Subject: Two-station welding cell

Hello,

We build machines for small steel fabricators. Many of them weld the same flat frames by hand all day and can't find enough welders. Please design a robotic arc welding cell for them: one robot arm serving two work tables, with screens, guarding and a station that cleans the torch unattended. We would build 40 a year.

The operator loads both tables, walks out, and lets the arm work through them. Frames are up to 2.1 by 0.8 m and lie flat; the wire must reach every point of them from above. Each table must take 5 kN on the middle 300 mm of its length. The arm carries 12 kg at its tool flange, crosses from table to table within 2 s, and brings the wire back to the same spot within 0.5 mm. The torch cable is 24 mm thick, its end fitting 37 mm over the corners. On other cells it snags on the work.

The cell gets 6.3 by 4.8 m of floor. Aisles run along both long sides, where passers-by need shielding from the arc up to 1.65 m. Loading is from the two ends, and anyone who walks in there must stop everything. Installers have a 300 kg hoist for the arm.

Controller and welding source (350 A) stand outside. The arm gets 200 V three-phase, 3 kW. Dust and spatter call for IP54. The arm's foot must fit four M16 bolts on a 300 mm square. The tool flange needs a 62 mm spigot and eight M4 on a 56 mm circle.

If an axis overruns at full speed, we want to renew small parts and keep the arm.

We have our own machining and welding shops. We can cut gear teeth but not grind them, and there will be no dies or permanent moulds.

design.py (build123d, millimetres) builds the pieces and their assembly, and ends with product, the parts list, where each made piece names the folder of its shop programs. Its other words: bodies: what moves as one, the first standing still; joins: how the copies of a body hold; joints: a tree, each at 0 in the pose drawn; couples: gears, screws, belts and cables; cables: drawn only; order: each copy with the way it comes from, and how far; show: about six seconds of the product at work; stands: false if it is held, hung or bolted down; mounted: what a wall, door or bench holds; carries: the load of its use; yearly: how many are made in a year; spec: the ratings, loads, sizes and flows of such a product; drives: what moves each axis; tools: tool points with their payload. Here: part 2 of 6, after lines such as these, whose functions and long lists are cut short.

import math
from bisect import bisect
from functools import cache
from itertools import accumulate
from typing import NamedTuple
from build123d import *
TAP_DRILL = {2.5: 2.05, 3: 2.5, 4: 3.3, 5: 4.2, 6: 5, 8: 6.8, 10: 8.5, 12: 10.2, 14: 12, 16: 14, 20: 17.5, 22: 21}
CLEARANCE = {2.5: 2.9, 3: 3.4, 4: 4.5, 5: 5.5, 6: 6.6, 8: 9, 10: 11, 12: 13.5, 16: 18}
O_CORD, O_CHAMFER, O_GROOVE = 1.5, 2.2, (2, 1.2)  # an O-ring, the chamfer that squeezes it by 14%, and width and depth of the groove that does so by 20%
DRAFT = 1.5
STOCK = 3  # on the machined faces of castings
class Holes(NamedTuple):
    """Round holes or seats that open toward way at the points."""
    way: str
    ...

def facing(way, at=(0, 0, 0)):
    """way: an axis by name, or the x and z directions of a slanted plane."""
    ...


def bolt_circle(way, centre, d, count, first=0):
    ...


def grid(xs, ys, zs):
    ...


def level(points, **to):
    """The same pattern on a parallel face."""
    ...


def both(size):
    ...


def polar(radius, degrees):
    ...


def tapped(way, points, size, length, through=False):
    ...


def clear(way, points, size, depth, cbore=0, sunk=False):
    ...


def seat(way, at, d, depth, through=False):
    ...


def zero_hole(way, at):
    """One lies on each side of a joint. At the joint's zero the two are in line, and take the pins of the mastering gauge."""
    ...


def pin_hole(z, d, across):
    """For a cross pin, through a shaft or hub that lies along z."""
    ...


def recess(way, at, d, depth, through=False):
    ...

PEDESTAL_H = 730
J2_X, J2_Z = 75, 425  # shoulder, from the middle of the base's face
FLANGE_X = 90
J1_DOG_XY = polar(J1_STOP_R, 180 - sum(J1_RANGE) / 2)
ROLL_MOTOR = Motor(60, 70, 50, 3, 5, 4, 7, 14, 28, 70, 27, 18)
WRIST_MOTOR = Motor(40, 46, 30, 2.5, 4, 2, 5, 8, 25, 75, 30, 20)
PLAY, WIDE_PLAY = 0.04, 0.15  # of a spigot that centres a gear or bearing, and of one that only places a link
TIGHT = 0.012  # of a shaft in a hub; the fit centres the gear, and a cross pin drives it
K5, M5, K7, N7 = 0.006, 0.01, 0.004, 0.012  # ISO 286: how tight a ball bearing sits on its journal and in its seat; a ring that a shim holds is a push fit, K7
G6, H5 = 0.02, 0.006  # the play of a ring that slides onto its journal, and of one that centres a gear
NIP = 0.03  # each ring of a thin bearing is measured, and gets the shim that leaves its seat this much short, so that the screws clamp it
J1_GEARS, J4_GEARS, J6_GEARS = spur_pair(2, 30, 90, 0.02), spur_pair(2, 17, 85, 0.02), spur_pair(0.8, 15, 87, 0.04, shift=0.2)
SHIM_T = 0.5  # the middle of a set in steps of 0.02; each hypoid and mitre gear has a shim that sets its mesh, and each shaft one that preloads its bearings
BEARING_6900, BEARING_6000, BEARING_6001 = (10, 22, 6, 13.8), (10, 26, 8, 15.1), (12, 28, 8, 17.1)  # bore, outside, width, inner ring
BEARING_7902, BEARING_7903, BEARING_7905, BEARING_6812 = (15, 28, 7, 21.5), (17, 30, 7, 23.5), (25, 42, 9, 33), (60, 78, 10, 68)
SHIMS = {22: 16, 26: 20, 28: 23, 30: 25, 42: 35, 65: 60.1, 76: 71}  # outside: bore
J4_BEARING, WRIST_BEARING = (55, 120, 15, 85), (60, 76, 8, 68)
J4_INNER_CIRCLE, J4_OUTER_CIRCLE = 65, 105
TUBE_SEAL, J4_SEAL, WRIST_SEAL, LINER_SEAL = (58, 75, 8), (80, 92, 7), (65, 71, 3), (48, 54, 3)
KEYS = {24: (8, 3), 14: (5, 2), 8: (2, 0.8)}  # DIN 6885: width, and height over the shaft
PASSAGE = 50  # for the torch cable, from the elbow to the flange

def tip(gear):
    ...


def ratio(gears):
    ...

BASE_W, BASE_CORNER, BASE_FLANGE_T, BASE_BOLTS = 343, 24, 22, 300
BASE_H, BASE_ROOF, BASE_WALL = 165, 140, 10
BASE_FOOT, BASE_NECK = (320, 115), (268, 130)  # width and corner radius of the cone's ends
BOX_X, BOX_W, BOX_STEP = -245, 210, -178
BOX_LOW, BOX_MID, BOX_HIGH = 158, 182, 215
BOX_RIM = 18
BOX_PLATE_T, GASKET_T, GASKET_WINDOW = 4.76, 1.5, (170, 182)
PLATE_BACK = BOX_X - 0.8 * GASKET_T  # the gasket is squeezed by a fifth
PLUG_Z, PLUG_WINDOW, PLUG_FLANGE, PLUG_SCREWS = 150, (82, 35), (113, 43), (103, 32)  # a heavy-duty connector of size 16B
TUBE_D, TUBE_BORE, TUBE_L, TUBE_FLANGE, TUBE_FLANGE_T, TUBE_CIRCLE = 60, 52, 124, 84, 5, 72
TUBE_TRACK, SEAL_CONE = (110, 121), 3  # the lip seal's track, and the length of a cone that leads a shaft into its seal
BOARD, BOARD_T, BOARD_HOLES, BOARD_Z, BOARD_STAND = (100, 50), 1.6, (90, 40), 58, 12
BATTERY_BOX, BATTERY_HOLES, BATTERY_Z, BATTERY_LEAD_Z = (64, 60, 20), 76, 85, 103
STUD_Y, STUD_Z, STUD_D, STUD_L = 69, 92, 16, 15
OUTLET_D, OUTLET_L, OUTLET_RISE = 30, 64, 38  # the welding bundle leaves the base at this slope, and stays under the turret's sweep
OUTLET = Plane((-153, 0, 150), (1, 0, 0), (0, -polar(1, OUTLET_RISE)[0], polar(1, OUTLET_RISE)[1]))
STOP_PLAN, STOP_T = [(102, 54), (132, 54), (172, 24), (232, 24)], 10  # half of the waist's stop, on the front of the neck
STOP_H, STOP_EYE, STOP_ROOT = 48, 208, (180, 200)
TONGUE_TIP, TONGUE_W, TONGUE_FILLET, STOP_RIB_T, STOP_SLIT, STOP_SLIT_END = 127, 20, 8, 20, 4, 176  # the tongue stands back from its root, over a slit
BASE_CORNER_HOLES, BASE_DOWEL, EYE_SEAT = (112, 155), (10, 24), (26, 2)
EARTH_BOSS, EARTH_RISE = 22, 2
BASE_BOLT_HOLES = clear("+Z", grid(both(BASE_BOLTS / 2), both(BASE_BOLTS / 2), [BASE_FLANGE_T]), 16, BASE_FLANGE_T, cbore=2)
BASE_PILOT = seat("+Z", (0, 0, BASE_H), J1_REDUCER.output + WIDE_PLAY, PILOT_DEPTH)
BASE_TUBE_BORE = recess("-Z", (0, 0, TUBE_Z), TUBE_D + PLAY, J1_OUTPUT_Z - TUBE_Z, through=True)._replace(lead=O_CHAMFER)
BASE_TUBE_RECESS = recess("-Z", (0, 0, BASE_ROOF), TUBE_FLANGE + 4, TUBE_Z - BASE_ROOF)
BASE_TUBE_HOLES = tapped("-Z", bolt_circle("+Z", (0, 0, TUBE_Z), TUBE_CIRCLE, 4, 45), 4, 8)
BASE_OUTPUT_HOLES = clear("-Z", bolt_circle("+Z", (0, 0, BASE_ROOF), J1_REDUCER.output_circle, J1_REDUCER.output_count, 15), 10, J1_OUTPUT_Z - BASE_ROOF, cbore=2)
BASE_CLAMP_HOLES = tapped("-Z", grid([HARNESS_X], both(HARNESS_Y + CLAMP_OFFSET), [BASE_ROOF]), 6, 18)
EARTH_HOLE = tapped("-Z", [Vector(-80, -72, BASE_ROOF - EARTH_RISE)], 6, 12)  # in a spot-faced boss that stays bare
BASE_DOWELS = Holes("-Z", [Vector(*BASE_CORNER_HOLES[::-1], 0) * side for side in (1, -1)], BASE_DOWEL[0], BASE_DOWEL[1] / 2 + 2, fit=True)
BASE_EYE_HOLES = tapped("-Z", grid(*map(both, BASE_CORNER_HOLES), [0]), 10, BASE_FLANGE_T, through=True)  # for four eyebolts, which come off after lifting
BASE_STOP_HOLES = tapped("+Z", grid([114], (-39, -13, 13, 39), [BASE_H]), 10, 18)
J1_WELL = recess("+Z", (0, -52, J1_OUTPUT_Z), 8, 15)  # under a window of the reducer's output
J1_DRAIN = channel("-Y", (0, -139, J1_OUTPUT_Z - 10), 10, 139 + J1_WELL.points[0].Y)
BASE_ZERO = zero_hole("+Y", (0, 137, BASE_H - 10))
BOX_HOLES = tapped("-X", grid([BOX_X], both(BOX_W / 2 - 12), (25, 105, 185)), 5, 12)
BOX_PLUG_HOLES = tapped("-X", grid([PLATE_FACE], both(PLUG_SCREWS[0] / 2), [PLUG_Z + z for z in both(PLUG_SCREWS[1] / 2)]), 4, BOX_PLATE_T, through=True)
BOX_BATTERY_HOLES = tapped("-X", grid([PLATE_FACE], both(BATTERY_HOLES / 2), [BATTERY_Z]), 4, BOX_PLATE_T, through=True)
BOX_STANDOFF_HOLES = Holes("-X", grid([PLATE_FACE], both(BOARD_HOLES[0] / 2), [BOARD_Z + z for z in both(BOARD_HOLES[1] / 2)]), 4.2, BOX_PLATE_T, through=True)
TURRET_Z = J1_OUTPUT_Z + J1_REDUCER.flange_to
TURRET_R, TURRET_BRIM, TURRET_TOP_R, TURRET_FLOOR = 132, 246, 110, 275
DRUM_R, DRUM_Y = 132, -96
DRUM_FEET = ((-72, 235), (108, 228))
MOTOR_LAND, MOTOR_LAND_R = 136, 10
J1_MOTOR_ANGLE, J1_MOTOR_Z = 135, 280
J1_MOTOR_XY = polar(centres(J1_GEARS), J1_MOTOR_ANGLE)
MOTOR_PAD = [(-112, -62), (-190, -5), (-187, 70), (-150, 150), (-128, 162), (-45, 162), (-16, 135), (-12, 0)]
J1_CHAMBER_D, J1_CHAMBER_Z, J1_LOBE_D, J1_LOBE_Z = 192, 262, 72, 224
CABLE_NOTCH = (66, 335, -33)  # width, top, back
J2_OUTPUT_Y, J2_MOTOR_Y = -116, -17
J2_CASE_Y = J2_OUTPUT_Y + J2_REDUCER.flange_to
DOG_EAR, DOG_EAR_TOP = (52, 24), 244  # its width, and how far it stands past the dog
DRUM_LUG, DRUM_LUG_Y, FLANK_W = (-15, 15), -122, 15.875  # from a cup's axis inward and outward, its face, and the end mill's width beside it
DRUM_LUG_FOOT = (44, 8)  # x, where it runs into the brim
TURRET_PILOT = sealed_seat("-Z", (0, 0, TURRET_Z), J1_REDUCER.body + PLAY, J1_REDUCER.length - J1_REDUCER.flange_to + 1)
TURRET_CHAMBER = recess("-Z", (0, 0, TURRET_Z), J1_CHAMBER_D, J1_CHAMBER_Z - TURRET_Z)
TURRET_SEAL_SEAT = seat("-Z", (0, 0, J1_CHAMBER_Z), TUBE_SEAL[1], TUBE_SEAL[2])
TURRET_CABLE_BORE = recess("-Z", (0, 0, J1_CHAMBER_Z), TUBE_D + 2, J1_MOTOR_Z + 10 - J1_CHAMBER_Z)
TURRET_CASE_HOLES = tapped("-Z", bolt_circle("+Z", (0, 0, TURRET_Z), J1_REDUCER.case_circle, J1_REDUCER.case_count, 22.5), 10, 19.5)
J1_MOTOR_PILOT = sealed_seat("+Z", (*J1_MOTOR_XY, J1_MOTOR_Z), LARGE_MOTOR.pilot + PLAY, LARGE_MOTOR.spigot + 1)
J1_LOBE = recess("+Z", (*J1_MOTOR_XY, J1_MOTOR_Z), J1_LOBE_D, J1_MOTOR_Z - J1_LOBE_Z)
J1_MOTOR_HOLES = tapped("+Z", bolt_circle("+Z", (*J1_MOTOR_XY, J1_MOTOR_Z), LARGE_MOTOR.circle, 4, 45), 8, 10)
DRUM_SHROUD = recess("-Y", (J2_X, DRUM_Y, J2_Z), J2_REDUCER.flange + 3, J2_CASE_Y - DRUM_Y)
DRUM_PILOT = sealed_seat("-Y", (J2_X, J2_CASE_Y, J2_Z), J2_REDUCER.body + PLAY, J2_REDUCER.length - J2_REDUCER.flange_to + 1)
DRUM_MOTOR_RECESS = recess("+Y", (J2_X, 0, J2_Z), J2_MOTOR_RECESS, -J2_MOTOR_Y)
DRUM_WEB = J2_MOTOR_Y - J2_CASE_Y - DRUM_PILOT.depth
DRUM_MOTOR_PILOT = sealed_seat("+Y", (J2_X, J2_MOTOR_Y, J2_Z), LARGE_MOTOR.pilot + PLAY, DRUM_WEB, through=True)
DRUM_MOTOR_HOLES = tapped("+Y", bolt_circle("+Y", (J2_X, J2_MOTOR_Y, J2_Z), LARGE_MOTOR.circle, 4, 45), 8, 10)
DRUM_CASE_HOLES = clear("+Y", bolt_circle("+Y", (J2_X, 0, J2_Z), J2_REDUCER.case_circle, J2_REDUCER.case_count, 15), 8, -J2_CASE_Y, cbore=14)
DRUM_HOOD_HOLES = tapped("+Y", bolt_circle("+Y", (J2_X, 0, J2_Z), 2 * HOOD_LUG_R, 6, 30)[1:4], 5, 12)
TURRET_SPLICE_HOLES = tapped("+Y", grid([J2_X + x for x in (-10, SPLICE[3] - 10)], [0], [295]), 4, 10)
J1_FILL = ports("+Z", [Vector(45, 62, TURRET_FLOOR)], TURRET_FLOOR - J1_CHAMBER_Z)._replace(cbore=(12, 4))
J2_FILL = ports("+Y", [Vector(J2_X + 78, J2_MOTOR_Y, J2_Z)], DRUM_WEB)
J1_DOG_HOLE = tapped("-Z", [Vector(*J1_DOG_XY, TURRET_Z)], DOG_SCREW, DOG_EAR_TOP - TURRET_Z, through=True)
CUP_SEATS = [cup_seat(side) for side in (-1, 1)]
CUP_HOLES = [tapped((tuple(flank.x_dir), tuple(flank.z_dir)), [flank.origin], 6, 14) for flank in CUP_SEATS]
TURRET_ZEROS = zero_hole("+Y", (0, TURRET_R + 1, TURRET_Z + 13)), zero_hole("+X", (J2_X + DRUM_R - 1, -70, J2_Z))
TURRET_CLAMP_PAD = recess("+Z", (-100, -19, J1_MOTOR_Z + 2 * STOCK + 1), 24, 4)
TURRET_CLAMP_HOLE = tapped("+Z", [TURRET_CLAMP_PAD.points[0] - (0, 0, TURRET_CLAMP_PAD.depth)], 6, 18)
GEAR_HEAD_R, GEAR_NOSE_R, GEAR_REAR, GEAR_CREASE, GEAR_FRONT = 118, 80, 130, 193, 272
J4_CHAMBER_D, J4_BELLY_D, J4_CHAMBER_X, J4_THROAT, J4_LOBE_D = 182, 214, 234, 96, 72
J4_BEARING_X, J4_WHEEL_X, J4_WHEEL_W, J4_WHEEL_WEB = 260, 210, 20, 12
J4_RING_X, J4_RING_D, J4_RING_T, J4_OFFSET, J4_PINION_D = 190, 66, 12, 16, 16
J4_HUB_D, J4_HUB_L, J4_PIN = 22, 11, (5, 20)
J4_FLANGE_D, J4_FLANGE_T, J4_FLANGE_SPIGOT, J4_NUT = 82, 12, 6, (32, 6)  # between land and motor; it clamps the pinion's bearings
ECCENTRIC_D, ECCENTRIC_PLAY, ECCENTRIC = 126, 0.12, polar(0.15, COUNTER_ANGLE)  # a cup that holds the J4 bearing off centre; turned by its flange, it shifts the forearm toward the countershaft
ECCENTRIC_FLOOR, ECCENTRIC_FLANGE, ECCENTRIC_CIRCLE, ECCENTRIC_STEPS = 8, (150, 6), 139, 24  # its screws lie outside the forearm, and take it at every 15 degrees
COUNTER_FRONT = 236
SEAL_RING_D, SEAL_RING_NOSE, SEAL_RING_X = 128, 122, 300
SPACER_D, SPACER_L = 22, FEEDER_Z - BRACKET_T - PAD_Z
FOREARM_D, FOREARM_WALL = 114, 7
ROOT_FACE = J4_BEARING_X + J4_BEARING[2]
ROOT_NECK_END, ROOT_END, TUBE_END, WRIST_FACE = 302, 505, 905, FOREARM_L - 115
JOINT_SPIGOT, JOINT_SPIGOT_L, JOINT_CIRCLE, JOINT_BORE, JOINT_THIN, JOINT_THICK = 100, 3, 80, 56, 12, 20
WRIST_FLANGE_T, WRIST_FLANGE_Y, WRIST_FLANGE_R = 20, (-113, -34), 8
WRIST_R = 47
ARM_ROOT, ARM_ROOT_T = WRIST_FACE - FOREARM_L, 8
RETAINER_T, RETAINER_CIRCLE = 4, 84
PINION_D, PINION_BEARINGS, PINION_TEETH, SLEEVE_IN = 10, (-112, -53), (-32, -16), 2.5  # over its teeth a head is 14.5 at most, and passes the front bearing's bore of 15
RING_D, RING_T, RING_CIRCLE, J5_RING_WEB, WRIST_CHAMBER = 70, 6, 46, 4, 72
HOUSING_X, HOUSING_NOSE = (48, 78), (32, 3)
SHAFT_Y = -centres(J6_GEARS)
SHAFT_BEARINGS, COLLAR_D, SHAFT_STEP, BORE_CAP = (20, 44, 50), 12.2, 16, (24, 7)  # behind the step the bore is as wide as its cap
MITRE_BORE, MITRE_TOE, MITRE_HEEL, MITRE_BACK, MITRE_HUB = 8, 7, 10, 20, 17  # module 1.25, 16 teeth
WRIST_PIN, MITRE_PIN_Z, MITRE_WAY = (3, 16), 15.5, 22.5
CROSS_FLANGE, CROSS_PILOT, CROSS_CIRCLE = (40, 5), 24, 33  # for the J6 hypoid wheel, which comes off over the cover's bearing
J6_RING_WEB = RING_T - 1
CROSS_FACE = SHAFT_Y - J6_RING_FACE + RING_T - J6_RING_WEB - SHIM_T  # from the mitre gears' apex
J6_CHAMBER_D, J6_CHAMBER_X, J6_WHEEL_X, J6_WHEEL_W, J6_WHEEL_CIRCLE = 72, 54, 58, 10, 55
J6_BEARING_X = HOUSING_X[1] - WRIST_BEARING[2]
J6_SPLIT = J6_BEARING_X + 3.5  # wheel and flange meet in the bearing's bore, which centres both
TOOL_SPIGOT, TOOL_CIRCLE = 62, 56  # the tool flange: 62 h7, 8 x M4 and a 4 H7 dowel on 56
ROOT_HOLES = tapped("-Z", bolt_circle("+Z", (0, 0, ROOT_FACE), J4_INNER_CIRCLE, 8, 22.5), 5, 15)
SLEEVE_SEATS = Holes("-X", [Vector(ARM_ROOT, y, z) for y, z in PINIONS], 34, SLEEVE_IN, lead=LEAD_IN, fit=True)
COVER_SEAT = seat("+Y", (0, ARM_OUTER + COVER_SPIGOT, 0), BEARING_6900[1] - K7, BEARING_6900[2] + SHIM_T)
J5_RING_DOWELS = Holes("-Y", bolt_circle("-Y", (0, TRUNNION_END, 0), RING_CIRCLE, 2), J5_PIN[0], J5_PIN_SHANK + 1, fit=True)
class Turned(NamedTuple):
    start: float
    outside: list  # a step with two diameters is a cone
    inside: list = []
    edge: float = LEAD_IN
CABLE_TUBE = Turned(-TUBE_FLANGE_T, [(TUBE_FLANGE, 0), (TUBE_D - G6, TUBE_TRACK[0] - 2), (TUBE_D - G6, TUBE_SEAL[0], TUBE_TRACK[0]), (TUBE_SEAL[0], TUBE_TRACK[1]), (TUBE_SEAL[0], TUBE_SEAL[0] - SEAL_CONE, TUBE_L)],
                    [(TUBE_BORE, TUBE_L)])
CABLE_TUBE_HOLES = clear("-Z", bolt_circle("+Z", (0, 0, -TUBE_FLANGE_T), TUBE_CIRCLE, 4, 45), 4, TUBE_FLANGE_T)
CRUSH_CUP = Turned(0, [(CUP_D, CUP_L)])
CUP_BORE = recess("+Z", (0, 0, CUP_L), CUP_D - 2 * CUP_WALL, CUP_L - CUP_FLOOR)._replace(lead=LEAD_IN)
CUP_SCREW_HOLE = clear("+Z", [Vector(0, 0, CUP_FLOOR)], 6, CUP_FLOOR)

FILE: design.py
J4_WHEEL = Turned(J4_WHEEL_X, [(tip(J4_GEARS.wheel), J4_WHEEL_X + J4_WHEEL_W), (90, J4_BEARING_X - 2), (82, J4_BEARING_X), (J4_BEARING[0] - H5, J4_BEARING_X + 4)],
                  [(TUBE_SEAL[1], J4_BEARING_X - J4_WHEEL_WEB), (PASSAGE, J4_BEARING_X + 4)])
J4_WHEEL_HOLES = clear("+Z", level(ROOT_HOLES.points, z=J4_BEARING_X), 5, J4_WHEEL_WEB)
J4_TEETH = (J4_WHEEL_X - 2, J4_WHEEL_X + J4_WHEEL_W + 2)
J4_RING_BORE = 15
COUNTERSHAFT = Turned(GEAR_REAR - BEARING_6001[2], [(BEARING_6001[0] + K5, GEAR_REAR), (14.5, J4_RING_X - J4_HUB_L), (J4_RING_BORE + TIGHT, J4_RING_X + J4_RING_T), (24, J4_TEETH[0]),
                      (tip(J4_GEARS.pinion), J4_TEETH[1]), (16, COUNTER_FRONT), (BEARING_6001[0] + K5, COUNTER_FRONT + BEARING_6001[2])], edge=0.3)
COUNTER_PIN_HOLE = pin_hole(J4_RING_X - J4_HUB_L / 2, J4_PIN[0], J4_RING_BORE + 0.4)
ECCENTRIC_FACE = GEAR_FRONT + ECCENTRIC_FLANGE[1]
SEAL_RING = Turned(ROOT_FACE, [(J4_BEARING[1] - 0.12, ECCENTRIC_FACE + 0.5), (SEAL_RING_D, SEAL_RING_X - 10), (SEAL_RING_D, SEAL_RING_NOSE, SEAL_RING_X)], [(J4_SEAL[1], ROOT_FACE + 12), (J4_SEAL[0] + 3, SEAL_RING_X)])
SEAL_RING_HOLES = clear("+Z", bolt_circle("+Z", (0, 0, SEAL_RING_X), J4_OUTER_CIRCLE, 8, 22.5), 5, SEAL_RING_X - ROOT_FACE, cbore=12)
ROOT_ZERO = zero_hole("+Y", (0, FOREARM_D / 2, ROOT_NECK_END + 7))
ECCENTRIC_RING = Turned(J4_BEARING_X - ECCENTRIC_FLOOR, [(ECCENTRIC_D, GEAR_FRONT), (ECCENTRIC_FLANGE[0], ECCENTRIC_FACE)], [(J4_THROAT - 1, J4_BEARING_X + 0.5), (J4_BEARING[1] - 1, ECCENTRIC_FACE)])
ECCENTRIC_BORE = seat("+Z", (-ECCENTRIC[0], -ECCENTRIC[1], ECCENTRIC_FACE), J4_BEARING[1] + PLAY, ECCENTRIC_FACE - J4_BEARING_X)
ECCENTRIC_TAPS = tapped("+Z", bolt_circle("+Z", level(ECCENTRIC_BORE.points, z=J4_BEARING_X)[0], J4_OUTER_CIRCLE, 8, 22.5), 5, ECCENTRIC_FLOOR, through=True)
ECCENTRIC_HOLES = clear("+Z", bolt_circle("+Z", (0, 0, ECCENTRIC_FACE), ECCENTRIC_CIRCLE, 8), 5, ECCENTRIC_FLANGE[1])
SPANNER_HOLES = Holes("+Z", bolt_circle("+Z", (0, 0, ECCENTRIC_FACE), ECCENTRIC_CIRCLE, 2, 22.5), 4, 4)  # for a pin spanner
J4_FLANGE = Turned(-J4_FLANGE_T, [(J4_FLANGE_D, 0), (BEARING_7905[1] - PLAY, J4_FLANGE_SPIGOT)], [(ROLL_MOTOR.pilot + PLAY, ROLL_MOTOR.spigot + 1 - J4_FLANGE_T), (SHIMS[BEARING_7905[1]], J4_FLANGE_SPIGOT)])
J4_FLANGE_HOLES = clear("+Z", bolt_circle("+Z", (0, 0, 0), ROLL_MOTOR.circle, 4, 45), 5, J4_FLANGE_T)
SLEEVE = Turned(ARM_ROOT - WRIST_FLANGE_T + WRIST_MOTOR.spigot, [(WRIST_MOTOR.pilot, ARM_ROOT), (SLEEVE_SEATS.d - PLAY, ARM_ROOT + SLEEVE_IN)], [(SHIMS[BEARING_7903[1]], ARM_ROOT + SLEEVE_IN)], 0.3)  # the wrist base holds its collar against the pinion's thrust
RETAINER = Turned(0, [(2 * WRIST_R, RETAINER_T)], [(WRIST_SEAL[1], RETAINER_T)], 0.3)
RETAINER_HOLES = clear("+Z", bolt_circle("+Z", (0, 0, RETAINER_T), RETAINER_CIRCLE, 8), 3, RETAINER_T, sunk=True)
CROSS_END = SHAFT_Y - COVER_SEAT.points[0].Y
CROSS_SHAFT = Turned(MITRE_TOE + 1, [(MITRE_BORE + TIGHT, MITRE_BACK), (BEARING_6000[0] + K5, MITRE_BACK + BEARING_6000[2]), (14, CROSS_FACE - CROSS_FLANGE[1]), (CROSS_FLANGE[0], CROSS_FACE),
                     (CROSS_PILOT - H5, CROSS_END - 1), (COLLAR_D, CROSS_END), (BEARING_6900[0] + K5, CROSS_END + BEARING_6900[2])], edge=0.3)
MITRE_PIN_HOLE = pin_hole(MITRE_PIN_Z, WRIST_PIN[0], MITRE_BORE + 0.4)
CROSS_HOLES = tapped("+Z", bolt_circle("+Z", (0, 0, CROSS_FACE), CROSS_CIRCLE, 6), 3, CROSS_FLANGE[1], through=True)
J6_WEB_HOLES = clear("+Z", level(CROSS_HOLES.points, z=RING_T), 3, J6_RING_WEB, sunk=True)
J5_WEB_HOLES = clear("+Z", bolt_circle("+Z", (0, 0, J5_RING_WEB), RING_CIRCLE, 6, 30), 4, J5_RING_WEB, sunk=True)
J5_WEB_DOWELS = Holes("+Z", bolt_circle("+Z", (0, 0, J5_RING_WEB), RING_CIRCLE, 2), J5_RING_DOWELS.d, J5_RING_WEB)
J6_TEETH = (SHAFT_BEARINGS[-1] + BEARING_6900[2], J6_WHEEL_X + J6_WHEEL_W)
J6_SHAFT = Turned(MITRE_TOE + 1, [(MITRE_BORE + TIGHT, MITRE_BACK), (BEARING_6900[0] + M5, J6_TEETH[0]), (tip(J6_GEARS.pinion), J6_TEETH[1])], edge=0.3)
SHAFT_SPACER = Turned(SHAFT_BEARINGS[0] + BEARING_6900[2], [(BEARING_6900[3], SHAFT_BEARINGS[1])], [(10.2, SHAFT_BEARINGS[1])], 0.2)
J6_WHEEL = Turned(J6_WHEEL_X, [(tip(J6_GEARS.wheel), J6_WHEEL_X + J6_WHEEL_W), (WRIST_SEAL[0], J6_BEARING_X - SHIM_T), (WRIST_BEARING[0] - H5, J6_SPLIT)], [(LINER_SEAL[0] + 0.2, J6_SPLIT)], 0.3)
J6_WHEEL_HOLES = clear("-Z", bolt_circle("+Z", (0, 0, J6_WHEEL_X), J6_WHEEL_CIRCLE, 8, 22.5), 2.5, J6_SPLIT - J6_WHEEL_X, cbore=1.5)
TOOL_FLANGE = Turned(J6_SPLIT, [(WRIST_BEARING[0] - H5, HOUSING_X[1] - NIP), (WRIST_SEAL[0], HOUSING_X[1] + RETAINER_T + 0.5), (TOOL_SPIGOT - 0.02, FLANGE_X)], [(PASSAGE, FLANGE_X)], 0.3)
FLANGE_REAR_HOLES = tapped("-Z", level(J6_WHEEL_HOLES.points, z=TOOL_FLANGE.start), 2.5, 6.8)._replace(depth=7.5)  # one lies behind the dowel
TOOL_HOLES = tapped("+Z", bolt_circle("+Z", (0, 0, FLANGE_X), TOOL_CIRCLE, 8), 4, 7.5)
TOOL_PIN, TOOL_PIN_ANGLE = (4, 12), 22.5  # the spigot centres the tool, and a diamond pin clocks it
TOOL_DOWEL = Holes("+Z", bolt_circle("+Z", (0, 0, FLANGE_X), TOOL_CIRCLE, 1, TOOL_PIN_ANGLE), TOOL_PIN[0], TOOL_PIN[1] / 2, fit=True)
LINER = Turned(HOUSING_X[0], [(LINER_SEAL[0], TOOL_FLANGE.start), (PASSAGE + 0.08, FLANGE_X)], [(PASSAGE - 6, FLANGE_X)], 0.4)  # shut in between the J6 wheel and the tool
JOINT_SEAM = JOINT_SPIGOT_L + 0.3
ROOT_NECK = Turned(ROOT_FACE - 4, [(J4_BEARING[0] - 0.02, ROOT_FACE), (J4_SEAL[0] - SEAL_CONE, J4_SEAL[0], ROOT_FACE + SEAL_CONE), (J4_SEAL[0], ROOT_NECK_END), (FOREARM_D + 10, ROOT_NECK_END + 1)], [(PASSAGE, ROOT_NECK_END + 18)])
SPACER = Turned(0, [(SPACER_D, SPACER_L)], [(CLEARANCE[8], SPACER_L)])

# ---------------------------------------------------------------- torch, along the J6 axis

MOUNT_D, MOUNT_END, MOUNT_WEB, MOUNT_BORE = 84, 160, 10, 66
BODY_D, BODY_END, BODY_PLUG, SHANK_D = 70, 212, 28, 28
HOLDER_D, HOLDER_END = 52, 224
BOOT_D, BOOT_RING, BOOT_NOSE, BOOT_END = 58, 238, 36, 258
NECK_D, NECK_START, NECK_KNEE, NECK_R, NECK_ANGLE, NECK_LEG = 19.05, 206, 304, 76, 45, 74
NECK_BORE, NECK_CORE, NECK_SLEEVE, JACKET_START = 9, 14, 16.6, 240  # a copper core, its insulation and a dead steel jacket
NECK_FLANGE_END, NECK_CIRCLE, NECK_KEY = HOLDER_END + 6, 44, (4, 24)  # four screws press the core's flange on the holder, and one dowel clocks neck, holder and body
BUSH_AT, NOZZLE_L, WIRE_AT = 54, 64, 134  # from the knee
NECK_TANGENT = NECK_R * math.tan(math.radians(NECK_ANGLE / 2))
TIP_HOLDER_L = 22
TORCH_MOUNT = Turned(FLANGE_X - 5, [(MOUNT_D, MOUNT_END - 8), (MOUNT_D, MOUNT_D - 8, MOUNT_END)], [(TOOL_SPIGOT + 0.02, FLANGE_X), (44, FLANGE_X + MOUNT_WEB), (MOUNT_BORE + PLAY, MOUNT_END)])
MOUNT_HOLES = clear("-Z", TOOL_HOLES.points, 4, MOUNT_WEB)
MOUNT_DOWEL = TOOL_DOWEL._replace(way="-Z", depth=MOUNT_WEB, through=True)
MOUNT_SIDES = {way: facing(way, (0, 0, MOUNT_END - BODY_PLUG / 2)) for way in ("+X", "+Y", "-X", "-Y")}
MOUNT_SIDE_HOLES = [clear(way, [side.offset(MOUNT_D / 2).origin], 5, (MOUNT_D - MOUNT_BORE) / 2 + 0.5, sunk=True) for way, side in MOUNT_SIDES.items()]
BODY_HOLES = [tapped(way, [side.offset(MOUNT_BORE / 2).origin], 5, 12.5) for way, side in MOUNT_SIDES.items()]
TORCH_BODY = Turned(MOUNT_END - BODY_PLUG, [(MOUNT_BORE, MOUNT_END), (BODY_D, BODY_END - 16), (BODY_D, HOLDER_D + 2, BODY_END)], [(SHANK_D, BODY_END)])
MOUNT_ZERO = zero_hole("+Y", (0, MOUNT_D / 2, FLANGE_X + 5))
NECK_HOLDER = Turned(TORCH_BODY.start, [(SHANK_D - 2, MOUNT_END), (SHANK_D + 0.06, BODY_END), (HOLDER_D, HOLDER_END)], [(12, NECK_START - 1), (NECK_D + 0.05, HOLDER_END)])
HOLDER_HOLES = tapped("+Z", bolt_circle("+Z", (0, 0, HOLDER_END), NECK_CIRCLE, 4, 45), 4, HOLDER_END - BODY_END, through=True)
HOLDER_KEY_HOLE = Holes("+Z", [Vector(0, NECK_CIRCLE / 2, HOLDER_END)], NECK_KEY[0], HOLDER_END - BODY_END, fit=True, through=True)
BODY_KEY_HOLE = Holes("+Z", level(HOLDER_KEY_HOLE.points, z=BODY_END), NECK_KEY[0], 8, fit=True)
HOLDER_THREAD = tapped("-Z", [Vector(0, 0, NECK_HOLDER.start)], 14, 18)  # for the torch cable's end
HOLDER_GROOVE = NECK_START + 9
NECK_FLANGE = Turned(NECK_START, [(NECK_D, HOLDER_END), (HOLDER_D, NECK_FLANGE_END)], [(NECK_BORE, NECK_FLANGE_END)])
NECK_FLANGE_HOLES = clear("+X", bolt_circle("+X", (NECK_FLANGE_END, 0, 0), NECK_CIRCLE, 4, 45), 4, NECK_FLANGE_END - HOLDER_END)
NECK_BOOT = Turned(BODY_END + 0.3, [(BOOT_D, BOOT_RING - 5), (BOOT_D, HOLDER_D, BOOT_RING), (BOOT_NOSE, BOOT_END)], [(HOLDER_D + 0.2, NECK_FLANGE_END), (NECK_CORE, JACKET_START), (NECK_D, BOOT_END)], 0.3)
BUSH_D, BUSH_COLLAR, BUSH_L, TIP_HOLDER_D = 22, 6, 18, 14  # the nozzle screws onto the bush, M22 x 1, which is brazed to the jacket
NOZZLE_BUSH = Turned(0, [(27, BUSH_COLLAR), (BUSH_D, BUSH_L)], [(NECK_D, BUSH_L)], 0.3)
NOZZLE = Turned(BUSH_COLLAR, [(25, 40), (25, 18, BUSH_COLLAR + NOZZLE_L)], [(TAP_DRILL[BUSH_D], BUSH_L + 9), (19, 40), (19, 15, BUSH_COLLAR + NOZZLE_L)], 0.3)
NOZZLE_THREAD = tapped("-Z", [Vector(0, 0, BUSH_COLLAR)], BUSH_D, BUSH_L - BUSH_COLLAR + 2)

# ---------------------------------------------------------------- pedestal

FOOT_W, FOOT_T, FOOT_CORNER = 750, 25.4, 32
COLUMN_W, COLUMN_WALL, COLUMN_R = 304.8, 9.53, 24
TOP_T = 25  # ground flat after welding; the base bears on it right over the column's wall, where the welds warp it least
COLUMN_L = PEDESTAL_H - TOP_T - FOOT_T
GUSSET_T, GUSSET_L, GUSSET_H, GUSSET_TIP = 12.7, 262, 372, 22
WINDOW, WINDOW_Z, PORT, PORT_D = (120, 50), (45, COLUMN_L - 40), (49, 432), 40
FOOT_ANCHORS = Holes("+Z", [*grid(both(340), both(220), [FOOT_T]), *grid(both(255), both(325), [FOOT_T])], 22, FOOT_T, through=True)
FOOT_JACK_HOLES = tapped("+Z", grid(both(189), both(340), [FOOT_T]), 12, FOOT_T, through=True)
TOP_HOLES = tapped("+Z", level(BASE_BOLT_HOLES.points, z=TOP_T), 16, TOP_T, through=True)
TOP_DOWELS = Holes("+Z", level(BASE_DOWELS.points, z=TOP_T), BASE_DOWEL[0], BASE_DOWEL[1] / 2, fit=True)
COLUMN_PORT = recess("-Y", (PORT[0], -COLUMN_W / 2, PORT[1]), PORT_D, COLUMN_WALL, through=True)
COLUMN_SIDE_HOLES = tapped("-Y", grid([PORT[0] + x for x in both(50)], [-COLUMN_W / 2], [PORT[1] + z for z in both(48)]), 6, COLUMN_WALL, through=True)
COLUMN_FRONT_HOLES = tapped("+X", grid([COLUMN_W / 2], both(66), (380, 500)), 6, COLUMN_WALL, through=True)

# ---------------------------------------------------------------- tables

TABLE_X, TABLE_Y, TABLE_H = 1537, 60, 930
SLAT_L, SLAT_W, SLAT_T, SLAT_PITCH, SLAT_COUNT, SLAT_CORNER = 912, 88.9, 19.05, 103, 23, 16
EDGE_BREAK = 0.4  # on all cut edges that a hand meets, by chamfer mill, grinder or tumbling
RAIL_X, RAIL_L = 333, 2310
LEG, LEG_X, LEG_Y, LEG_Z, LEG_PLATE_T = 101.6, 307, 950, 44, 25.4
RAIL_W, RAIL_H, TIE, FRAME_WALL, FRAME_R, TIE_Z = 50.8, 101.6, 50.8, 4.76, 8, 270
TAPPED_WALL, TAPPED_R = 7.94, 12  # of tubes that take M8 screws
RAIL_Z = TABLE_H - SLAT_T - RAIL_H
LEG_L = RAIL_Z - LEG_Z - LEG_PLATE_T
CROSS_L, LONG_TIE_L, MID_TIE_L = 2 * LEG_X - LEG, 2 * LEG_Y - LEG, 2 * LEG_X - TIE
SLAT_YS = [SLAT_PITCH * (k - (SLAT_COUNT - 1) / 2) for k in range(SLAT_COUNT)]
SLAT_HOLES = clear("+Z", grid((-RAIL_X, 0, RAIL_X), [0], [SLAT_T / 2]), 8, SLAT_T, cbore=11)
RAIL_HOLES = tapped("+Y", grid([0], [RAIL_H / 2], [RAIL_L / 2 + y for y in SLAT_YS]), 8, TAPPED_WALL, through=True)
LEG_PLATE_HOLE = tapped("+Z", [Vector(0, 0, LEG_PLATE_T)], 20, LEG_PLATE_T, through=True)
RETURN_HOLE = tapped("+Y", [Vector(0, LEG / 2 - 1, LEG_PLATE_T / 2)], 10, 20)  # for the welding return, in an edge that is milled and stays bare
RETURN_WASHER = (10.5, 23, 2.5)  # DIN 6796

# ---------------------------------------------------------------- screens and light curtains

POST, POST_WALL, POST_R, POST_H, CAP_T = 63.5, 3.18, 6, 1870, 4
POST_FOOT, POST_FOOT_T, POST_ANCHORS, POST_ANCHOR_D = (150, 165), 7.94, (120, 126), 12
BAYS = {"wide": 1083, "middle": 974, "narrow": 880}
BAY_ROW, FIRST_POST, ROWS = ("wide", "middle", "wide", "wide", "narrow"), -2593, (-2098, 2042)
POST_XS = list(accumulate((BAYS[bay] for bay in BAY_ROW), initial=FIRST_POST))
POST_L = POST_H - CAP_T - POST_FOOT_T
JAMB, JAMB_L, JAMB_REACH, JAMB_Z = (28.575, 6.35), 1786, 18, (95, 905, 1715)  # shuts the slit between post and panel; its middle lies at the middle screw, so that it fits either way up
PANEL_T, PANEL_Z, PANEL_GAP, PANEL_HOLE = 4.76, (55, 1860), 3, 8
SKIRT_T, SKIRT_Z = 3.04, (2, 112)  # shuts the gap under a panel; a bead of black sealant fills the rest, along the floor and over the posts' feet
JAMB_HOLES = tapped("-Y", grid([JAMB_REACH - JAMB[0] / 2], [-JAMB[1] / 2], [JAMB_L / 2 + z - JAMB_Z[1] for z in JAMB_Z]), 6, JAMB[1], through=True)
STAND_OFFSET, STAND_SHIFT, STAND_H, STAND_WALL = 192, 38, 815, 6.35
STAND_L = STAND_H - POST_FOOT_T
CURTAIN, CURTAIN_Z, CURTAIN_AT, CURTAIN_BRACKETS = (38, 44), (125, 755), (45, 98), (185, 695)
STAND_HOLES = tapped("+Y", grid([0], [POST / 2], [z + dz - POST_FOOT_T for z in CURTAIN_BRACKETS for dz in both(22)]), 5, STAND_WALL, through=True)
DESK, DESK_T, DESK_R, DESK_TAB, DESK_TILT, DESK_Z, DESK_HOLES = (84, 200), 4.76, 5, (44, 45), 45, 821, 160
BUTTON_BOX, BUTTON_PITCH = (76, 190, 52), 40

# ---------------------------------------------------------------- torch cleaner

CLEANER_AT = (45, 1195)
CLEANER_FOOT, CLEANER_EAR, CLEANER_T = (230, 245), (400, 64), 9.53
CLEANER_NECK, CLEANER_TOP, CLEANER_RIB, TRAY, TRAY_Z = 640, 995, (72, 210, 14), (125, 170), 340
CLEANER_POST_L, CLEANER_HEAD_L = CLEANER_NECK - 2 * CLEANER_T, CLEANER_TOP - CLEANER_NECK
CLEANER_ANCHORS = [*grid(both(CLEANER_EAR[0] / 2 - 26), [0], [CLEANER_T]), *grid(both(CLEANER_FOOT[0] / 2 - 22), both(CLEANER_FOOT[1] / 2 - 22), [CLEANER_T])]
UNIT_SCREWS = (both(18), (24, 336))  # across and up the head
HEAD_UNIT_HOLES = [tapped(way, grid([side * LEG / 2], *UNIT_SCREWS), 8, TAPPED_WALL, through=True) for way, side in (("+X", 1), ("-X", -1))]
TRAY_SCREWS = grid([TRAY[0] / 2 + 8], both(42), [0])

# ================================================================ features

UP, DOWN = (Align.CENTER, Align.CENTER, Align.MIN), (Align.CENTER, Align.CENTER, Align.MAX)


def drill(*patterns):
    """Cuts hole patterns into the part that is being built."""
    for h in patterns:
        mouths = [facing(h.way, p) for p in h.points]
        steps = [(h.d, h.thread), (TAP_DRILL[h.d], h.depth)] if 0 < h.thread < h.depth else [(h.d, h.depth)]
        with Locations(*mouths):
            for d, depth in [*steps, *([h.cbore] if h.cbore else [])]:
                Cylinder(d / 2, depth, align=DOWN, mode=Mode.SUBTRACT)
            if h.lead:
                Cone(h.d / 2, h.d / 2 + h.lead, h.lead, align=DOWN, mode=Mode.SUBTRACT)


def block(xs, ys, zs, mode=Mode.ADD):
    with Locations((min(xs), min(ys), min(zs))):
        Box(*(abs(b - a) for a, b in (xs, ys, zs)), align=Align.MIN, mode=mode)


def boss(way, at, d, height, draft=0, mode=Mode.ADD):
    with Locations(facing(way, at)):
        if draft:
            Cone(d / 2, d / 2 - height * math.tan(math.radians(draft)), height, align=UP, mode=mode)
        else:
            Cylinder(d / 2, height, align=UP, mode=mode)


def polygon(plane, points, radius=0):
    if sum(a[0] * b[1] - a[1] * b[0] for a, b in zip(points, [*points[1:], points[0]])) < 0:
        points = points[::-1]
    with BuildSketch(plane) as outline:
        Polygon(*points, align=None)
        if radius:
            fillet(outline.vertices(), radius)
    return outline.sketch


def oblong(plane, width, height, radius=0, at=(0, 0)):
    with BuildSketch(plane) as outline:
        with Locations(at):
            RectangleRounded(width, height, radius) if radius else Rectangle(width, height)
    return outline.sketch


def spun(points, plane=Plane.XY, mode=Mode.ADD):
    """Revolves (radius, height) points about the plane's z axis."""
    revolve(polygon(Plane(plane.origin, plane.x_dir, -plane.y_dir), points), Axis(plane.origin, plane.z_dir), mode=mode)


def ridged(plane, width, height, reach, at=(0, 0)):
    """A slab that is largest on the parting plane and has draft both ways."""
    with BuildPart() as slab:
        extrude(oblong(plane, width, height, at=at), reach, both=True, taper=DRAFT)
    return slab.part


def cast_round(radius, start, end):
    """A round blank along z that is parted along its axis; its ends have draft."""
    with BuildPart() as blank:
        boss("+Z", (0, 0, start - 2), 2 * radius, end - start + 4)
        add(ridged(Plane.YZ, 3 * radius, end - start + 3, radius + 1, (0, (start + end) / 2)), mode=Mode.INTERSECT)
    return blank.part


def lathe_line(start, steps, edge, side, stock=()):
    """(radius, z) along one side of a turned piece, its outer corners broken by edge; side is 1 outside and -1 inside. stock: (diameter, allowance) for grinding."""
    corners, z = [], start
    for *ds, end in steps:
        corners += [(d / 2, at, dict(stock).get(d, 0), way, len(ds)) for d, at, way in ((ds[0], z, 1), (ds[-1], end, -1))]
        z = end
    line = []
    for k, (r, z, extra, way, cone) in enumerate(corners):
        other = k - way
        drop = side * (r - corners[other][0]) if 0 <= other < len(corners) else math.inf
        if drop > 1.5 * edge and cone == 1:
            line += [(r - side * edge, z), (r + side * extra, z + way * (edge + extra))][::way]
        elif not line or line[-1] != (r + side * extra, z):
            line.append((r + side * extra, z))
    return line


def turn(piece, plane=Plane.XY):
    outside = lathe_line(piece.start, piece.outside, piece.edge, 1)
    inside = lathe_line(piece.start, piece.inside, piece.edge, -1) if piece.inside else [(0, piece.start), (0, piece.outside[-1][-1])]
    spun(outside + inside[::-1], plane)


def groove(inside, outside, z):
    """For an O-ring, between two diameters."""
    spun([(inside / 2, z), (outside / 2, z), (outside / 2, z + O_GROOVE[0]), (inside / 2, z + O_GROOVE[0])], mode=Mode.SUBTRACT)


def cut_teeth(gear, z0, z1):
    """Involute gaps, 20 degrees, with a tooth on +x."""
    module, teeth, shift, thinning = gear
    pitch, pressure = module * teeth / 2, math.radians(20)
    base, root, top = pitch * math.cos(pressure), pitch - (1.25 - shift) * module, pitch + (1.1 + shift) * module
    involute = lambda a: math.tan(a) - a
    half_gap = lambda r: math.degrees((math.pi / 2 + thinning - 2 * shift * math.tan(pressure)) * module / (2 * pitch) - involute(pressure) + involute(math.acos(min(base / r, 1))))
    foot = max(base, root + 0.3 * module)
    with BuildSketch(Plane.XY.offset(z0)) as gaps:
        with BuildSketch(mode=Mode.PRIVATE) as gap:
            with BuildLine():
                for side in (1, -1):
                    ThreePointArc(*(polar(r, side * half_gap(r)) for r in (foot, (foot + top) / 2, top)))
                    Polyline(polar(foot, side * half_gap(foot)), *([polar(root + 0.3 * module, side * half_gap(foot))] if foot > root + 0.31 * module else []), polar(root, side * half_gap(foot) / 2), (root, 0))
                Polyline(polar(top, half_gap(top)), (top + module, 0), polar(top, -half_gap(top)))
            make_face()
        with PolarLocations(0, teeth, 180 / teeth):
            add(gap.sketch)
    extrude(gaps.sketch, z1 - z0, mode=Mode.SUBTRACT)


def meshed(gears, toward):
    """The pinion's angle when it stands in that direction from a wheel with a tooth at 0."""
    return toward + 180 + 180 / gears.pinion.teeth + toward * ratio(gears)


def box_tube(width, height, wall, radius, length):
    with BuildSketch() as section:
        RectangleRounded(width, height, radius)
        RectangleRounded(width - 2 * wall, height - 2 * wall, radius - wall, mode=Mode.SUBTRACT)
    extrude(section.sketch, length)


def cross_section(x, y0, y1, z0, z1, n, mid, slope):
    """The outline across X at x: y0 to y1 wide at height mid, z0 to z1 high; n says how full it is above and below. Both halves lean in from mid by slope."""
    y, half, edges = (y0 + y1) / 2, (y1 - y0) / 2, []
    for high, power in zip((z1 - mid, z0 - mid), n):
        lean = min(slope * abs(high), 0.6 * half)
        turns = [k * math.pi / 400 for k in range(401)]
        rise = [abs(math.sin(t)) ** (2 / power) if 0 < k < 400 else 0 for k, t in enumerate(turns)]
        fine = [Vector(x, y + (half - lean * r) * math.copysign(abs(math.cos(t)) ** (2 / power), math.cos(t)), mid + high * r) for t, r in zip(turns, rise)]
        run = [0, *accumulate((b - a).length for a, b in zip(fine, fine[1:]))]
        spots = [(bisect(run, s := run[-1] * k / 12) - 1, s) for k in range(1, 12)]
        points = [fine[0], *(fine[i] + (fine[i + 1] - fine[i]) * ((s - run[i]) / (run[i + 1] - run[i])) for i, s in spots), fine[-1]]
        ways = [Vector(0, -lean, way * high).normalized() * (run[-1] / 12) for way in (1, -1)]
        edges.append(Edge.make_spline(points, ways, parameters=list(range(13)), scale=False))
    return Wire(edges)


def barrel_end(row, depth):
    """Rows that close an end as a barrel about Z, which narrows at its tip for draft."""
    x, y0, y1, z0, z1, n, mid = row
    y, rows = (y0 + y1) / 2, []
    for f in (0.12, 0.2, 0.3, 0.4, 0.5, 0.6, 0.7, 0.8, 0.87, 0.93, 0.97, 0.99, 1):
        high = 1 - (1 - f) ** 4 * 1.3
        rows.append((x + depth * (1 - math.sqrt(1 - f * f)), y + (y0 - y) * f, y + (y1 - y) * f, mid + (z0 - mid) * high, mid + (z1 - mid) * high, n, mid))
    return rows


def even(rows):
    """Rows at even steps, on curves that pass through the given ones and never overshoot them."""
    flat = [(*r[:5], *(r[5] if isinstance(r[5], tuple) else (r[5], r[5])), r[6]) for r in rows]
    steps = [math.hypot(b[0] - a[0], max(abs(v - u) for u, v in zip(a[1:5], b[1:5]))) for a, b in zip(flat, flat[1:])]
    rates = [[(v - u) / h for u, v in zip(a, b)] for a, b, h in zip(flat, flat[1:], steps)]
    slopes = [rates[0], *([2 * p * q / (p + q) if p * q > 0 else 0 for p, q in zip(a, b)] for a, b in zip(rates, rates[1:])), rates[-1]]
    out, count = [], min(max(round(sum(steps) / 15), 20), 48)
    for i in range(count):
        s, k = i * sum(steps) / (count - 1), 0
        while k < len(steps) - 1 and s > steps[k]:
            s, k = s - steps[k], k + 1
        t, h = s / steps[k], steps[k]
        r = [(1 + 2 * t) * (1 - t) ** 2 * a + t * (1 - t) ** 2 * h * p + t * t * (3 - 2 * t) * b + t * t * (t - 1) * h * q for a, b, p, q in zip(flat[k], flat[k + 1], slopes[k], slopes[k + 1])]
        out.append((*r[:5], (r[5], r[6]), r[7]))
    return out

def sculpted(rows, at, wall=0, ends=(0, 0)):
    """A smooth solid along the plane's X through rows (x, y0, y1, z0, z1, n, mid), with barrel ends of those radii; with wall, the room inside it."""
    if wall:
        slope = lambda k, i: (rows[min(k + 1, len(rows) - 1)][i] - rows[max(k - 1, 0)][i]) / (rows[min(k + 1, len(rows) - 1)][0] - rows[max(k - 1, 0)][0])
        rows = [(r[0], *(r[i] + wall * math.hypot(1, slope(k, i)) * (1 if i % 2 else -1) for i in range(1, 5)), *r[5:]) for k, r in enumerate(rows)]
    for way, radius in zip((1, -1), ends):
        first, *rest = rows[::way]
        if radius:
            rows = (barrel_end((first[0] + way * wall, *first[1:]), way * (radius - wall)) + rest)[::way]
    rows = even(rows)
    near = [(rows[max(k - 1, 0)], rows[min(k + 1, len(rows) - 1)]) for k in range(len(rows))]
    steep = [min(math.hypot(1, max(abs(b[1] - a[1]), abs(b[2] - a[2])) / (b[0] - a[0])), 4) for a, b in near]
    return Solid.make_loft([at * cross_section(*r, math.tan(math.radians(DRAFT)) * s) for r, s in zip(rows, steep)])


UPRIGHT = Plane((0, 0, 0), (0, 0, 1), (0, 1, 0))  # rows run up z, are x wide and y thick


def tangent(centre, radius, point, side):
    """Where a line from point touches the circle; side 1 is anticlockwise of the point, seen from the centre."""
    away = Vector(*point) - Vector(*centre)
    angle = math.degrees(math.atan2(away.Y, away.X) + side * math.acos(radius / away.length))
    return centre[0] + polar(radius, angle)[0], centre[1] + polar(radius, angle)[1]


def fold(edge, width, thickness, radius, angle, length):
    """Adds a bend and its flange. edge: the middle of the sheet's edge on the bend's inner side, y pointing off the sheet and z to that side."""
    rays = [polar(1, a - 90) for a in (0, angle / 2, angle)]
    arc = lambda r: [(r * c, radius + r * s) for c, s in rays]
    inner, outer, run = arc(radius), arc(radius + thickness), polar(length, angle)
    with BuildSketch(Plane(edge.origin, edge.y_dir, edge.x_dir)) as section:
        with BuildLine():
            ThreePointArc(*inner)
            ThreePointArc(*outer)
            Line(inner[0], outer[0])
            Polyline(inner[2], Vector(inner[2]) + run, Vector(outer[2]) + run, outer[2])
        make_face()
    extrude(section.sketch, width / 2, both=True)


def keyed_bore(d, z0, z1):
    boss("+Z", (0, 0, z0), d, z1 - z0, mode=Mode.SUBTRACT)
    block((0, d / 2 + KEYS[d][1] + 0.1), both(KEYS[d][0] / 2), (z0, z1), Mode.SUBTRACT)


# ================================================================ base

@cache
def base_blank():
    with BuildPart() as blank:
        extrude(oblong(Plane.XY.offset(-STOCK), BASE_W, BASE_W, BASE_CORNER), BASE_FLANGE_T + STOCK, taper=DRAFT)
        loft([oblong(Plane.XY.offset(z), w, w, r) for z, (w, r) in ((BASE_FLANGE_T, BASE_FOOT), (BASE_H + STOCK, BASE_NECK))])
        fillet([e for e in blank.edges().filter_by_position(Axis.Z, BASE_FLANGE_T, BASE_FLANGE_T) if max(abs(e.center().X), abs(e.center().Y)) < BASE_FOOT[0] / 2 + 1], 8)
        rear = BOX_X - 2 * STOCK
        with BuildPart() as box:
            extrude(oblong(Plane.XY.offset(-STOCK), -rear, BOX_W, at=(rear / 2, 0)), BOX_HIGH + 2 * STOCK, taper=1)
            extrude(polygon(Plane.XZ, [(rear - 1, -STOCK), (0, -STOCK), (0, BOX_LOW), (BOX_STEP + 8, BOX_LOW), (BOX_STEP, BOX_MID), (BOX_X, BOX_HIGH), (rear - 1, BOX_HIGH)]), BOX_W, both=True, mode=Mode.INTERSECT)
            fillet([e for e in box.edges().filter_by(GeomType.LINE) if e.center().Z > BOX_LOW - 1 and abs(e.center().Y) > BOX_W / 3 and abs(e.tangent_at().X) > 0.8 and e.center().X > BOX_X], 7)
    return blank.part


@cache
def base_core():
    with BuildPart() as core:
        foot, neck = [(w - 2 * BASE_WALL, r - BASE_WALL) for w, r in (BASE_FOOT, BASE_NECK)]
        loft([oblong(Plane.XY.offset(z), w + more, w + more, r) for z, (w, r), more in ((-STOCK, foot, 4), (BASE_ROOF, neck, 8))])
        extrude(oblong(Plane.XY.offset(-STOCK), foot[0] + 4, foot[0] + 4, foot[1]), -30, taper=3)
        line = [(BOX_X - 20, BOX_RIM - 6), (-100, BOX_RIM - 6), (-100, BASE_ROOF), (BOX_STEP - 6, BASE_ROOF + 6), (BOX_STEP - 14, BOX_MID - 4), (BOX_X + 14, BOX_HIGH - BOX_RIM), (BOX_X - 20, BOX_HIGH - BOX_RIM)]
        extrude(polygon(Plane.XZ, line, 5), BOX_W / 2 - BOX_RIM - 2, both=True, taper=DRAFT)
        with Locations(OUTLET):
            Cylinder(OUTLET_D / 2, OUTLET_L + 16)
        boss("-Z", EARTH_HOLE.points[0] + (0, 0, EARTH_RISE), EARTH_BOSS, 2 * EARTH_RISE, 10, Mode.SUBTRACT)
    return core.part


def make_base():
    with BuildPart() as base:
        add(base_blank())
        add(base_core(), mode=Mode.SUBTRACT)
        block(both(BASE_W), both(BASE_W), (-10, 0), Mode.SUBTRACT)
        block((BOX_X - 20, BOX_X), both(BASE_W), (0, BOX_HIGH + 10), Mode.SUBTRACT)
        boss("+Z", (0, 0, BASE_H), BASE_NECK[0] + 12, 10, mode=Mode.SUBTRACT)
        boss("-Z", EARTH_HOLE.points[0], EARTH_BOSS + 2, 4, mode=Mode.SUBTRACT)
        for at in level(BASE_EYE_HOLES.points, z=BASE_FLANGE_T - EYE_SEAT[1]):
            boss("+Z", at, EYE_SEAT[0], 12, mode=Mode.SUBTRACT)
        drill(BASE_DOWELS, BASE_EYE_HOLES, BASE_STOP_HOLES, J1_WELL, J1_DRAIN, BASE_ZERO)
        drill(BASE_BOLT_HOLES, BASE_PILOT, BASE_TUBE_RECESS, BASE_TUBE_BORE, BASE_TUBE_HOLES, BASE_OUTPUT_HOLES, BASE_CLAMP_HOLES, EARTH_HOLE, BOX_HOLES)
    return base.part


STOP_HOLES = clear("+Z", level(BASE_STOP_HOLES.points, z=BASE_H + STOP_T), 10, STOP_T, sunk=True)
STOP_EYE_HOLE = clear("+Z", [Vector(STOP_EYE, 0, BASE_H + STOP_T)], 10, STOP_T)


def waist_stop_outline():
    return polygon(Plane.XY.offset(BASE_H), [*STOP_PLAN, *((x, -y) for x, y in STOP_PLAN[::-1])], 10)


def waist_stop_tongue():
    half = [(TONGUE_TIP, TONGUE_W / 2), (STOP_ROOT[0], TONGUE_W / 2), *((x, STOP_PLAN[-1][1]) for x in STOP_ROOT)]
    with BuildSketch(Plane.XY.offset(BASE_H)) as outline:
        add(polygon(Plane.XY, [*half, *((x, -y) for x, y in half[::-1])]))
        fillet([v for v in outline.vertices() if (v.X, abs(v.Y)) == half[1]], TONGUE_FILLET)
    return outline.sketch


def make_waist_stop():
    with BuildPart() as stop:
        extrude(waist_stop_outline(), STOP_RIB_T)
        for xs in ((0, TONGUE_TIP), (STOP_ROOT[1], 2 * STOP_EYE)):
            block(xs, both(BASE_W), (BASE_H + STOP_T, BASE_H + STOP_RIB_T), Mode.SUBTRACT)
        extrude(waist_stop_tongue(), STOP_H)
        block((0, STOP_SLIT_END), both(BASE_W), (BASE_H + STOP_RIB_T, BASE_H + STOP_RIB_T + STOP_SLIT), Mode.SUBTRACT)
        drill(STOP_HOLES, STOP_EYE_HOLE)
    return stop.part


def gasket_outline():
    with BuildSketch() as outline:
        with Locations((0, BOX_HIGH / 2)):
            RectangleRounded(BOX_W - 8, BOX_HIGH - 10, 8)
            RectangleRounded(*GASKET_WINDOW, 5, mode=Mode.SUBTRACT)
        with Locations(*((p.Y, p.Z) for p in BOX_HOLES.points)):
            Circle(CLEARANCE[5] / 2, mode=Mode.SUBTRACT)
    return outline.sketch


def make_connector_gasket():
    return plate(gasket_outline(), GASKET_T)


def connector_plate_outline():
    with BuildSketch() as outline:
        with Locations((0, BOX_HIGH / 2)):
            RectangleRounded(BOX_W - 8, BOX_HIGH - 10, 8)
        with Locations((0, PLUG_Z)):
            RectangleRounded(*PLUG_WINDOW, 3, mode=Mode.SUBTRACT)
        for points, d in ((BOX_HOLES.points, CLEARANCE[5]), (grid([0], both(STUD_Y), [STUD_Z]), STUD_D + 0.5), ([Vector(0, 0, BATTERY_LEAD_Z)], 8)):
            with Locations(*((p.Y, p.Z) for p in points)):
                Circle(d / 2, mode=Mode.SUBTRACT)
    return outline.sketch


def make_connector_plate():
    with BuildPart() as plate:
        extrude(facing("-X", (PLATE_BACK, 0, 0)) * connector_plate_outline(), BOX_PLATE_T)
        drill(BOX_PLUG_HOLES, BOX_BATTERY_HOLES, BOX_STANDOFF_HOLES)
    return plate.part


def make_backup_board():
    with BuildPart() as board:
        extrude(oblong(Plane.XY, *BOARD), BOARD_T)
        drill(Holes("+Z", grid(both(BOARD_HOLES[0] / 2), both(BOARD_HOLES[1] / 2), [BOARD_T]), 3.2, BOARD_T))
    return board.part


def make_cable_tube():
    with BuildPart() as tube:
        turn(CABLE_TUBE)
        drill(CABLE_TUBE_HOLES)
    return tube.part


# ================================================================ turret

@cache
def turret_blank():
    low, drum = TURRET_Z - 2 * STOCK - 0.5, (J2_X, J2_Z)
    with BuildPart() as blank:
        with BuildPart() as disc:
            spun([(0, low), (TURRET_R, low), (TURRET_R, TURRET_BRIM), (TURRET_TOP_R, TURRET_FLOOR), (0, TURRET_FLOOR)])
            fillet(disc.edges().filter_by_position(Axis.Z, TURRET_BRIM, TURRET_BRIM), 20)
            add(ridged(Plane.XZ, 600, TURRET_FLOOR - low - 1, 170, (0, (TURRET_FLOOR + low) / 2)), mode=Mode.INTERSECT)
        with BuildPart() as pad:
            top = J1_MOTOR_Z + STOCK + 3
            extrude(polygon(Plane.XY.offset(low), MOTOR_PAD, 10), top - low + 1)
            add(ridged(Plane.XZ, 600, top - low - 0.5, 170, (0, (top + low + 0.5) / 2)), mode=Mode.INTERSECT)
        with BuildPart() as ear:
            (x, y), half = J1_DOG_XY, DOG_EAR[0] / 2
            extrude(polygon(Plane.XY.offset(low), [(x - half - 4, DRUM_Y), (x - half, y - DOG_EAR[1]), (x + half, y - DOG_EAR[1]), (x + half + 4, DRUM_Y)], 12), DOG_EAR_TOP - low + 1)
            add(ridged(Plane.XZ, 600, DOG_EAR_TOP - low - 0.5, 170, (0, (DOG_EAR_TOP + low + 0.5) / 2)), mode=Mode.INTERSECT)
        with BuildSketch(Plane.XZ) as side:
            Polygon(*DRUM_FEET, tangent(drum, DRUM_R, DRUM_FEET[1], 1), drum, tangent(drum, DRUM_R, DRUM_FEET[0], -1), align=None)
            with Locations(drum):
                Circle(DRUM_R)
        with BuildPart() as wall:
            extrude(side.sketch, -DRUM_Y, taper=DRAFT)
            fillet(wall.faces().sort_by(Axis.Y)[0].edges(), 8)
        front, rear = ([flank.from_local_coords((x, 0, STOCK)) for x in DRUM_LUG] for flank in CUP_SEATS)
        corners = [*front, *grid(DRUM_LUG_FOOT, [0], [TURRET_BRIM - 10]), *rear[::-1]]
        extrude(polygon(Plane.XZ.offset(-DRUM_Y - 2), [(p.X, p.Z) for p in corners]), DRUM_Y + 2 - DRUM_LUG_Y, taper=DRAFT)
    return blank.part


def flank_cut(flank):
    """The two ends of the end mill's way along a flank of the shoulder's lug."""
    return level([flank.from_local_coords((x + math.copysign(3, x), 0, FLANK_W / 2)) for x in DRUM_LUG], y=DRUM_Y - 1)


@cache
def turret_cores():
    with BuildPart() as shoulder:
        shroud, pilot, motor, land = (h.d / 2 - STOCK for h in (DRUM_SHROUD, DRUM_PILOT, DRUM_MOTOR_PILOT, DRUM_MOTOR_RECESS))
        floor, bottom = J2_CASE_Y - STOCK, J2_MOTOR_Y - DRUM_WEB - STOCK
        spun([(0, DRUM_Y - 25), (shroud - 2, DRUM_Y - 25), (shroud, DRUM_Y), (shroud, floor), (pilot, floor), (pilot, bottom), (motor, bottom), (motor, J2_MOTOR_Y + STOCK),
              (land, J2_MOTOR_Y + STOCK), (land, 0), (land - 2, 25), (0, 25)], facing("+Y", (J2_X, 0, J2_Z)))
    with BuildPart() as waist:
        chamber, neck = J1_CHAMBER_D / 2 - STOCK, TUBE_D / 2 - STOCK
        spun([(0, TURRET_Z - 50), (chamber, TURRET_Z - 45), (chamber, J1_CHAMBER_Z - STOCK), (neck, J1_CHAMBER_Z - STOCK), (neck, TURRET_FLOOR - 0.5), (0, TURRET_FLOOR - 0.5)])
        extrude(oblong(Plane.XZ, CABLE_NOTCH[0], CABLE_NOTCH[1] - TURRET_FLOOR + 2, 8, (0, (CABLE_NOTCH[1] + TURRET_FLOOR - 2) / 2)), -CABLE_NOTCH[2], taper=DRAFT)
    return shoulder.part, waist.part


def make_turret():
    with BuildPart() as turret:
        add(turret_blank())
        add(turret_cores(), mode=Mode.SUBTRACT)
        block(both(300), both(300), (TURRET_Z - 20, TURRET_Z), Mode.SUBTRACT)
        extrude(oblong(Plane.XY.offset(J1_MOTOR_Z), MOTOR_LAND, MOTOR_LAND, MOTOR_LAND_R, J1_MOTOR_XY), 10, mode=Mode.SUBTRACT)
        drill(TURRET_PILOT, TURRET_CHAMBER, TURRET_SEAL_SEAT, TURRET_CABLE_BORE, TURRET_CASE_HOLES, J1_MOTOR_PILOT, J1_LOBE, J1_MOTOR_HOLES)
        drill(DRUM_SHROUD, DRUM_PILOT, DRUM_MOTOR_RECESS, DRUM_MOTOR_PILOT, DRUM_MOTOR_HOLES, DRUM_CASE_HOLES, DRUM_HOOD_HOLES, TURRET_SPLICE_HOLES)
        for inner, outer in map(flank_cut, CUP_SEATS):
            with BuildSketch(Plane((inner + outer) / 2, outer - inner, (0, -1, 0))) as cut:
                SlotCenterToCenter((outer - inner).length, FLANK_W)
            extrude(cut.sketch, DRUM_Y - DRUM_LUG_Y, mode=Mode.SUBTRACT)
        drill(J1_FILL, J2_FILL, TURRET_CLAMP_PAD, TURRET_CLAMP_HOLE, J1_DOG_HOLE, *CUP_HOLES, *TURRET_ZEROS)
    return turret.part


def make_crush_cup():
    with BuildPart() as cup:
        turn(CRUSH_CUP)
        drill(CUP_BORE, CUP_SCREW_HOLE)
    return cup.part
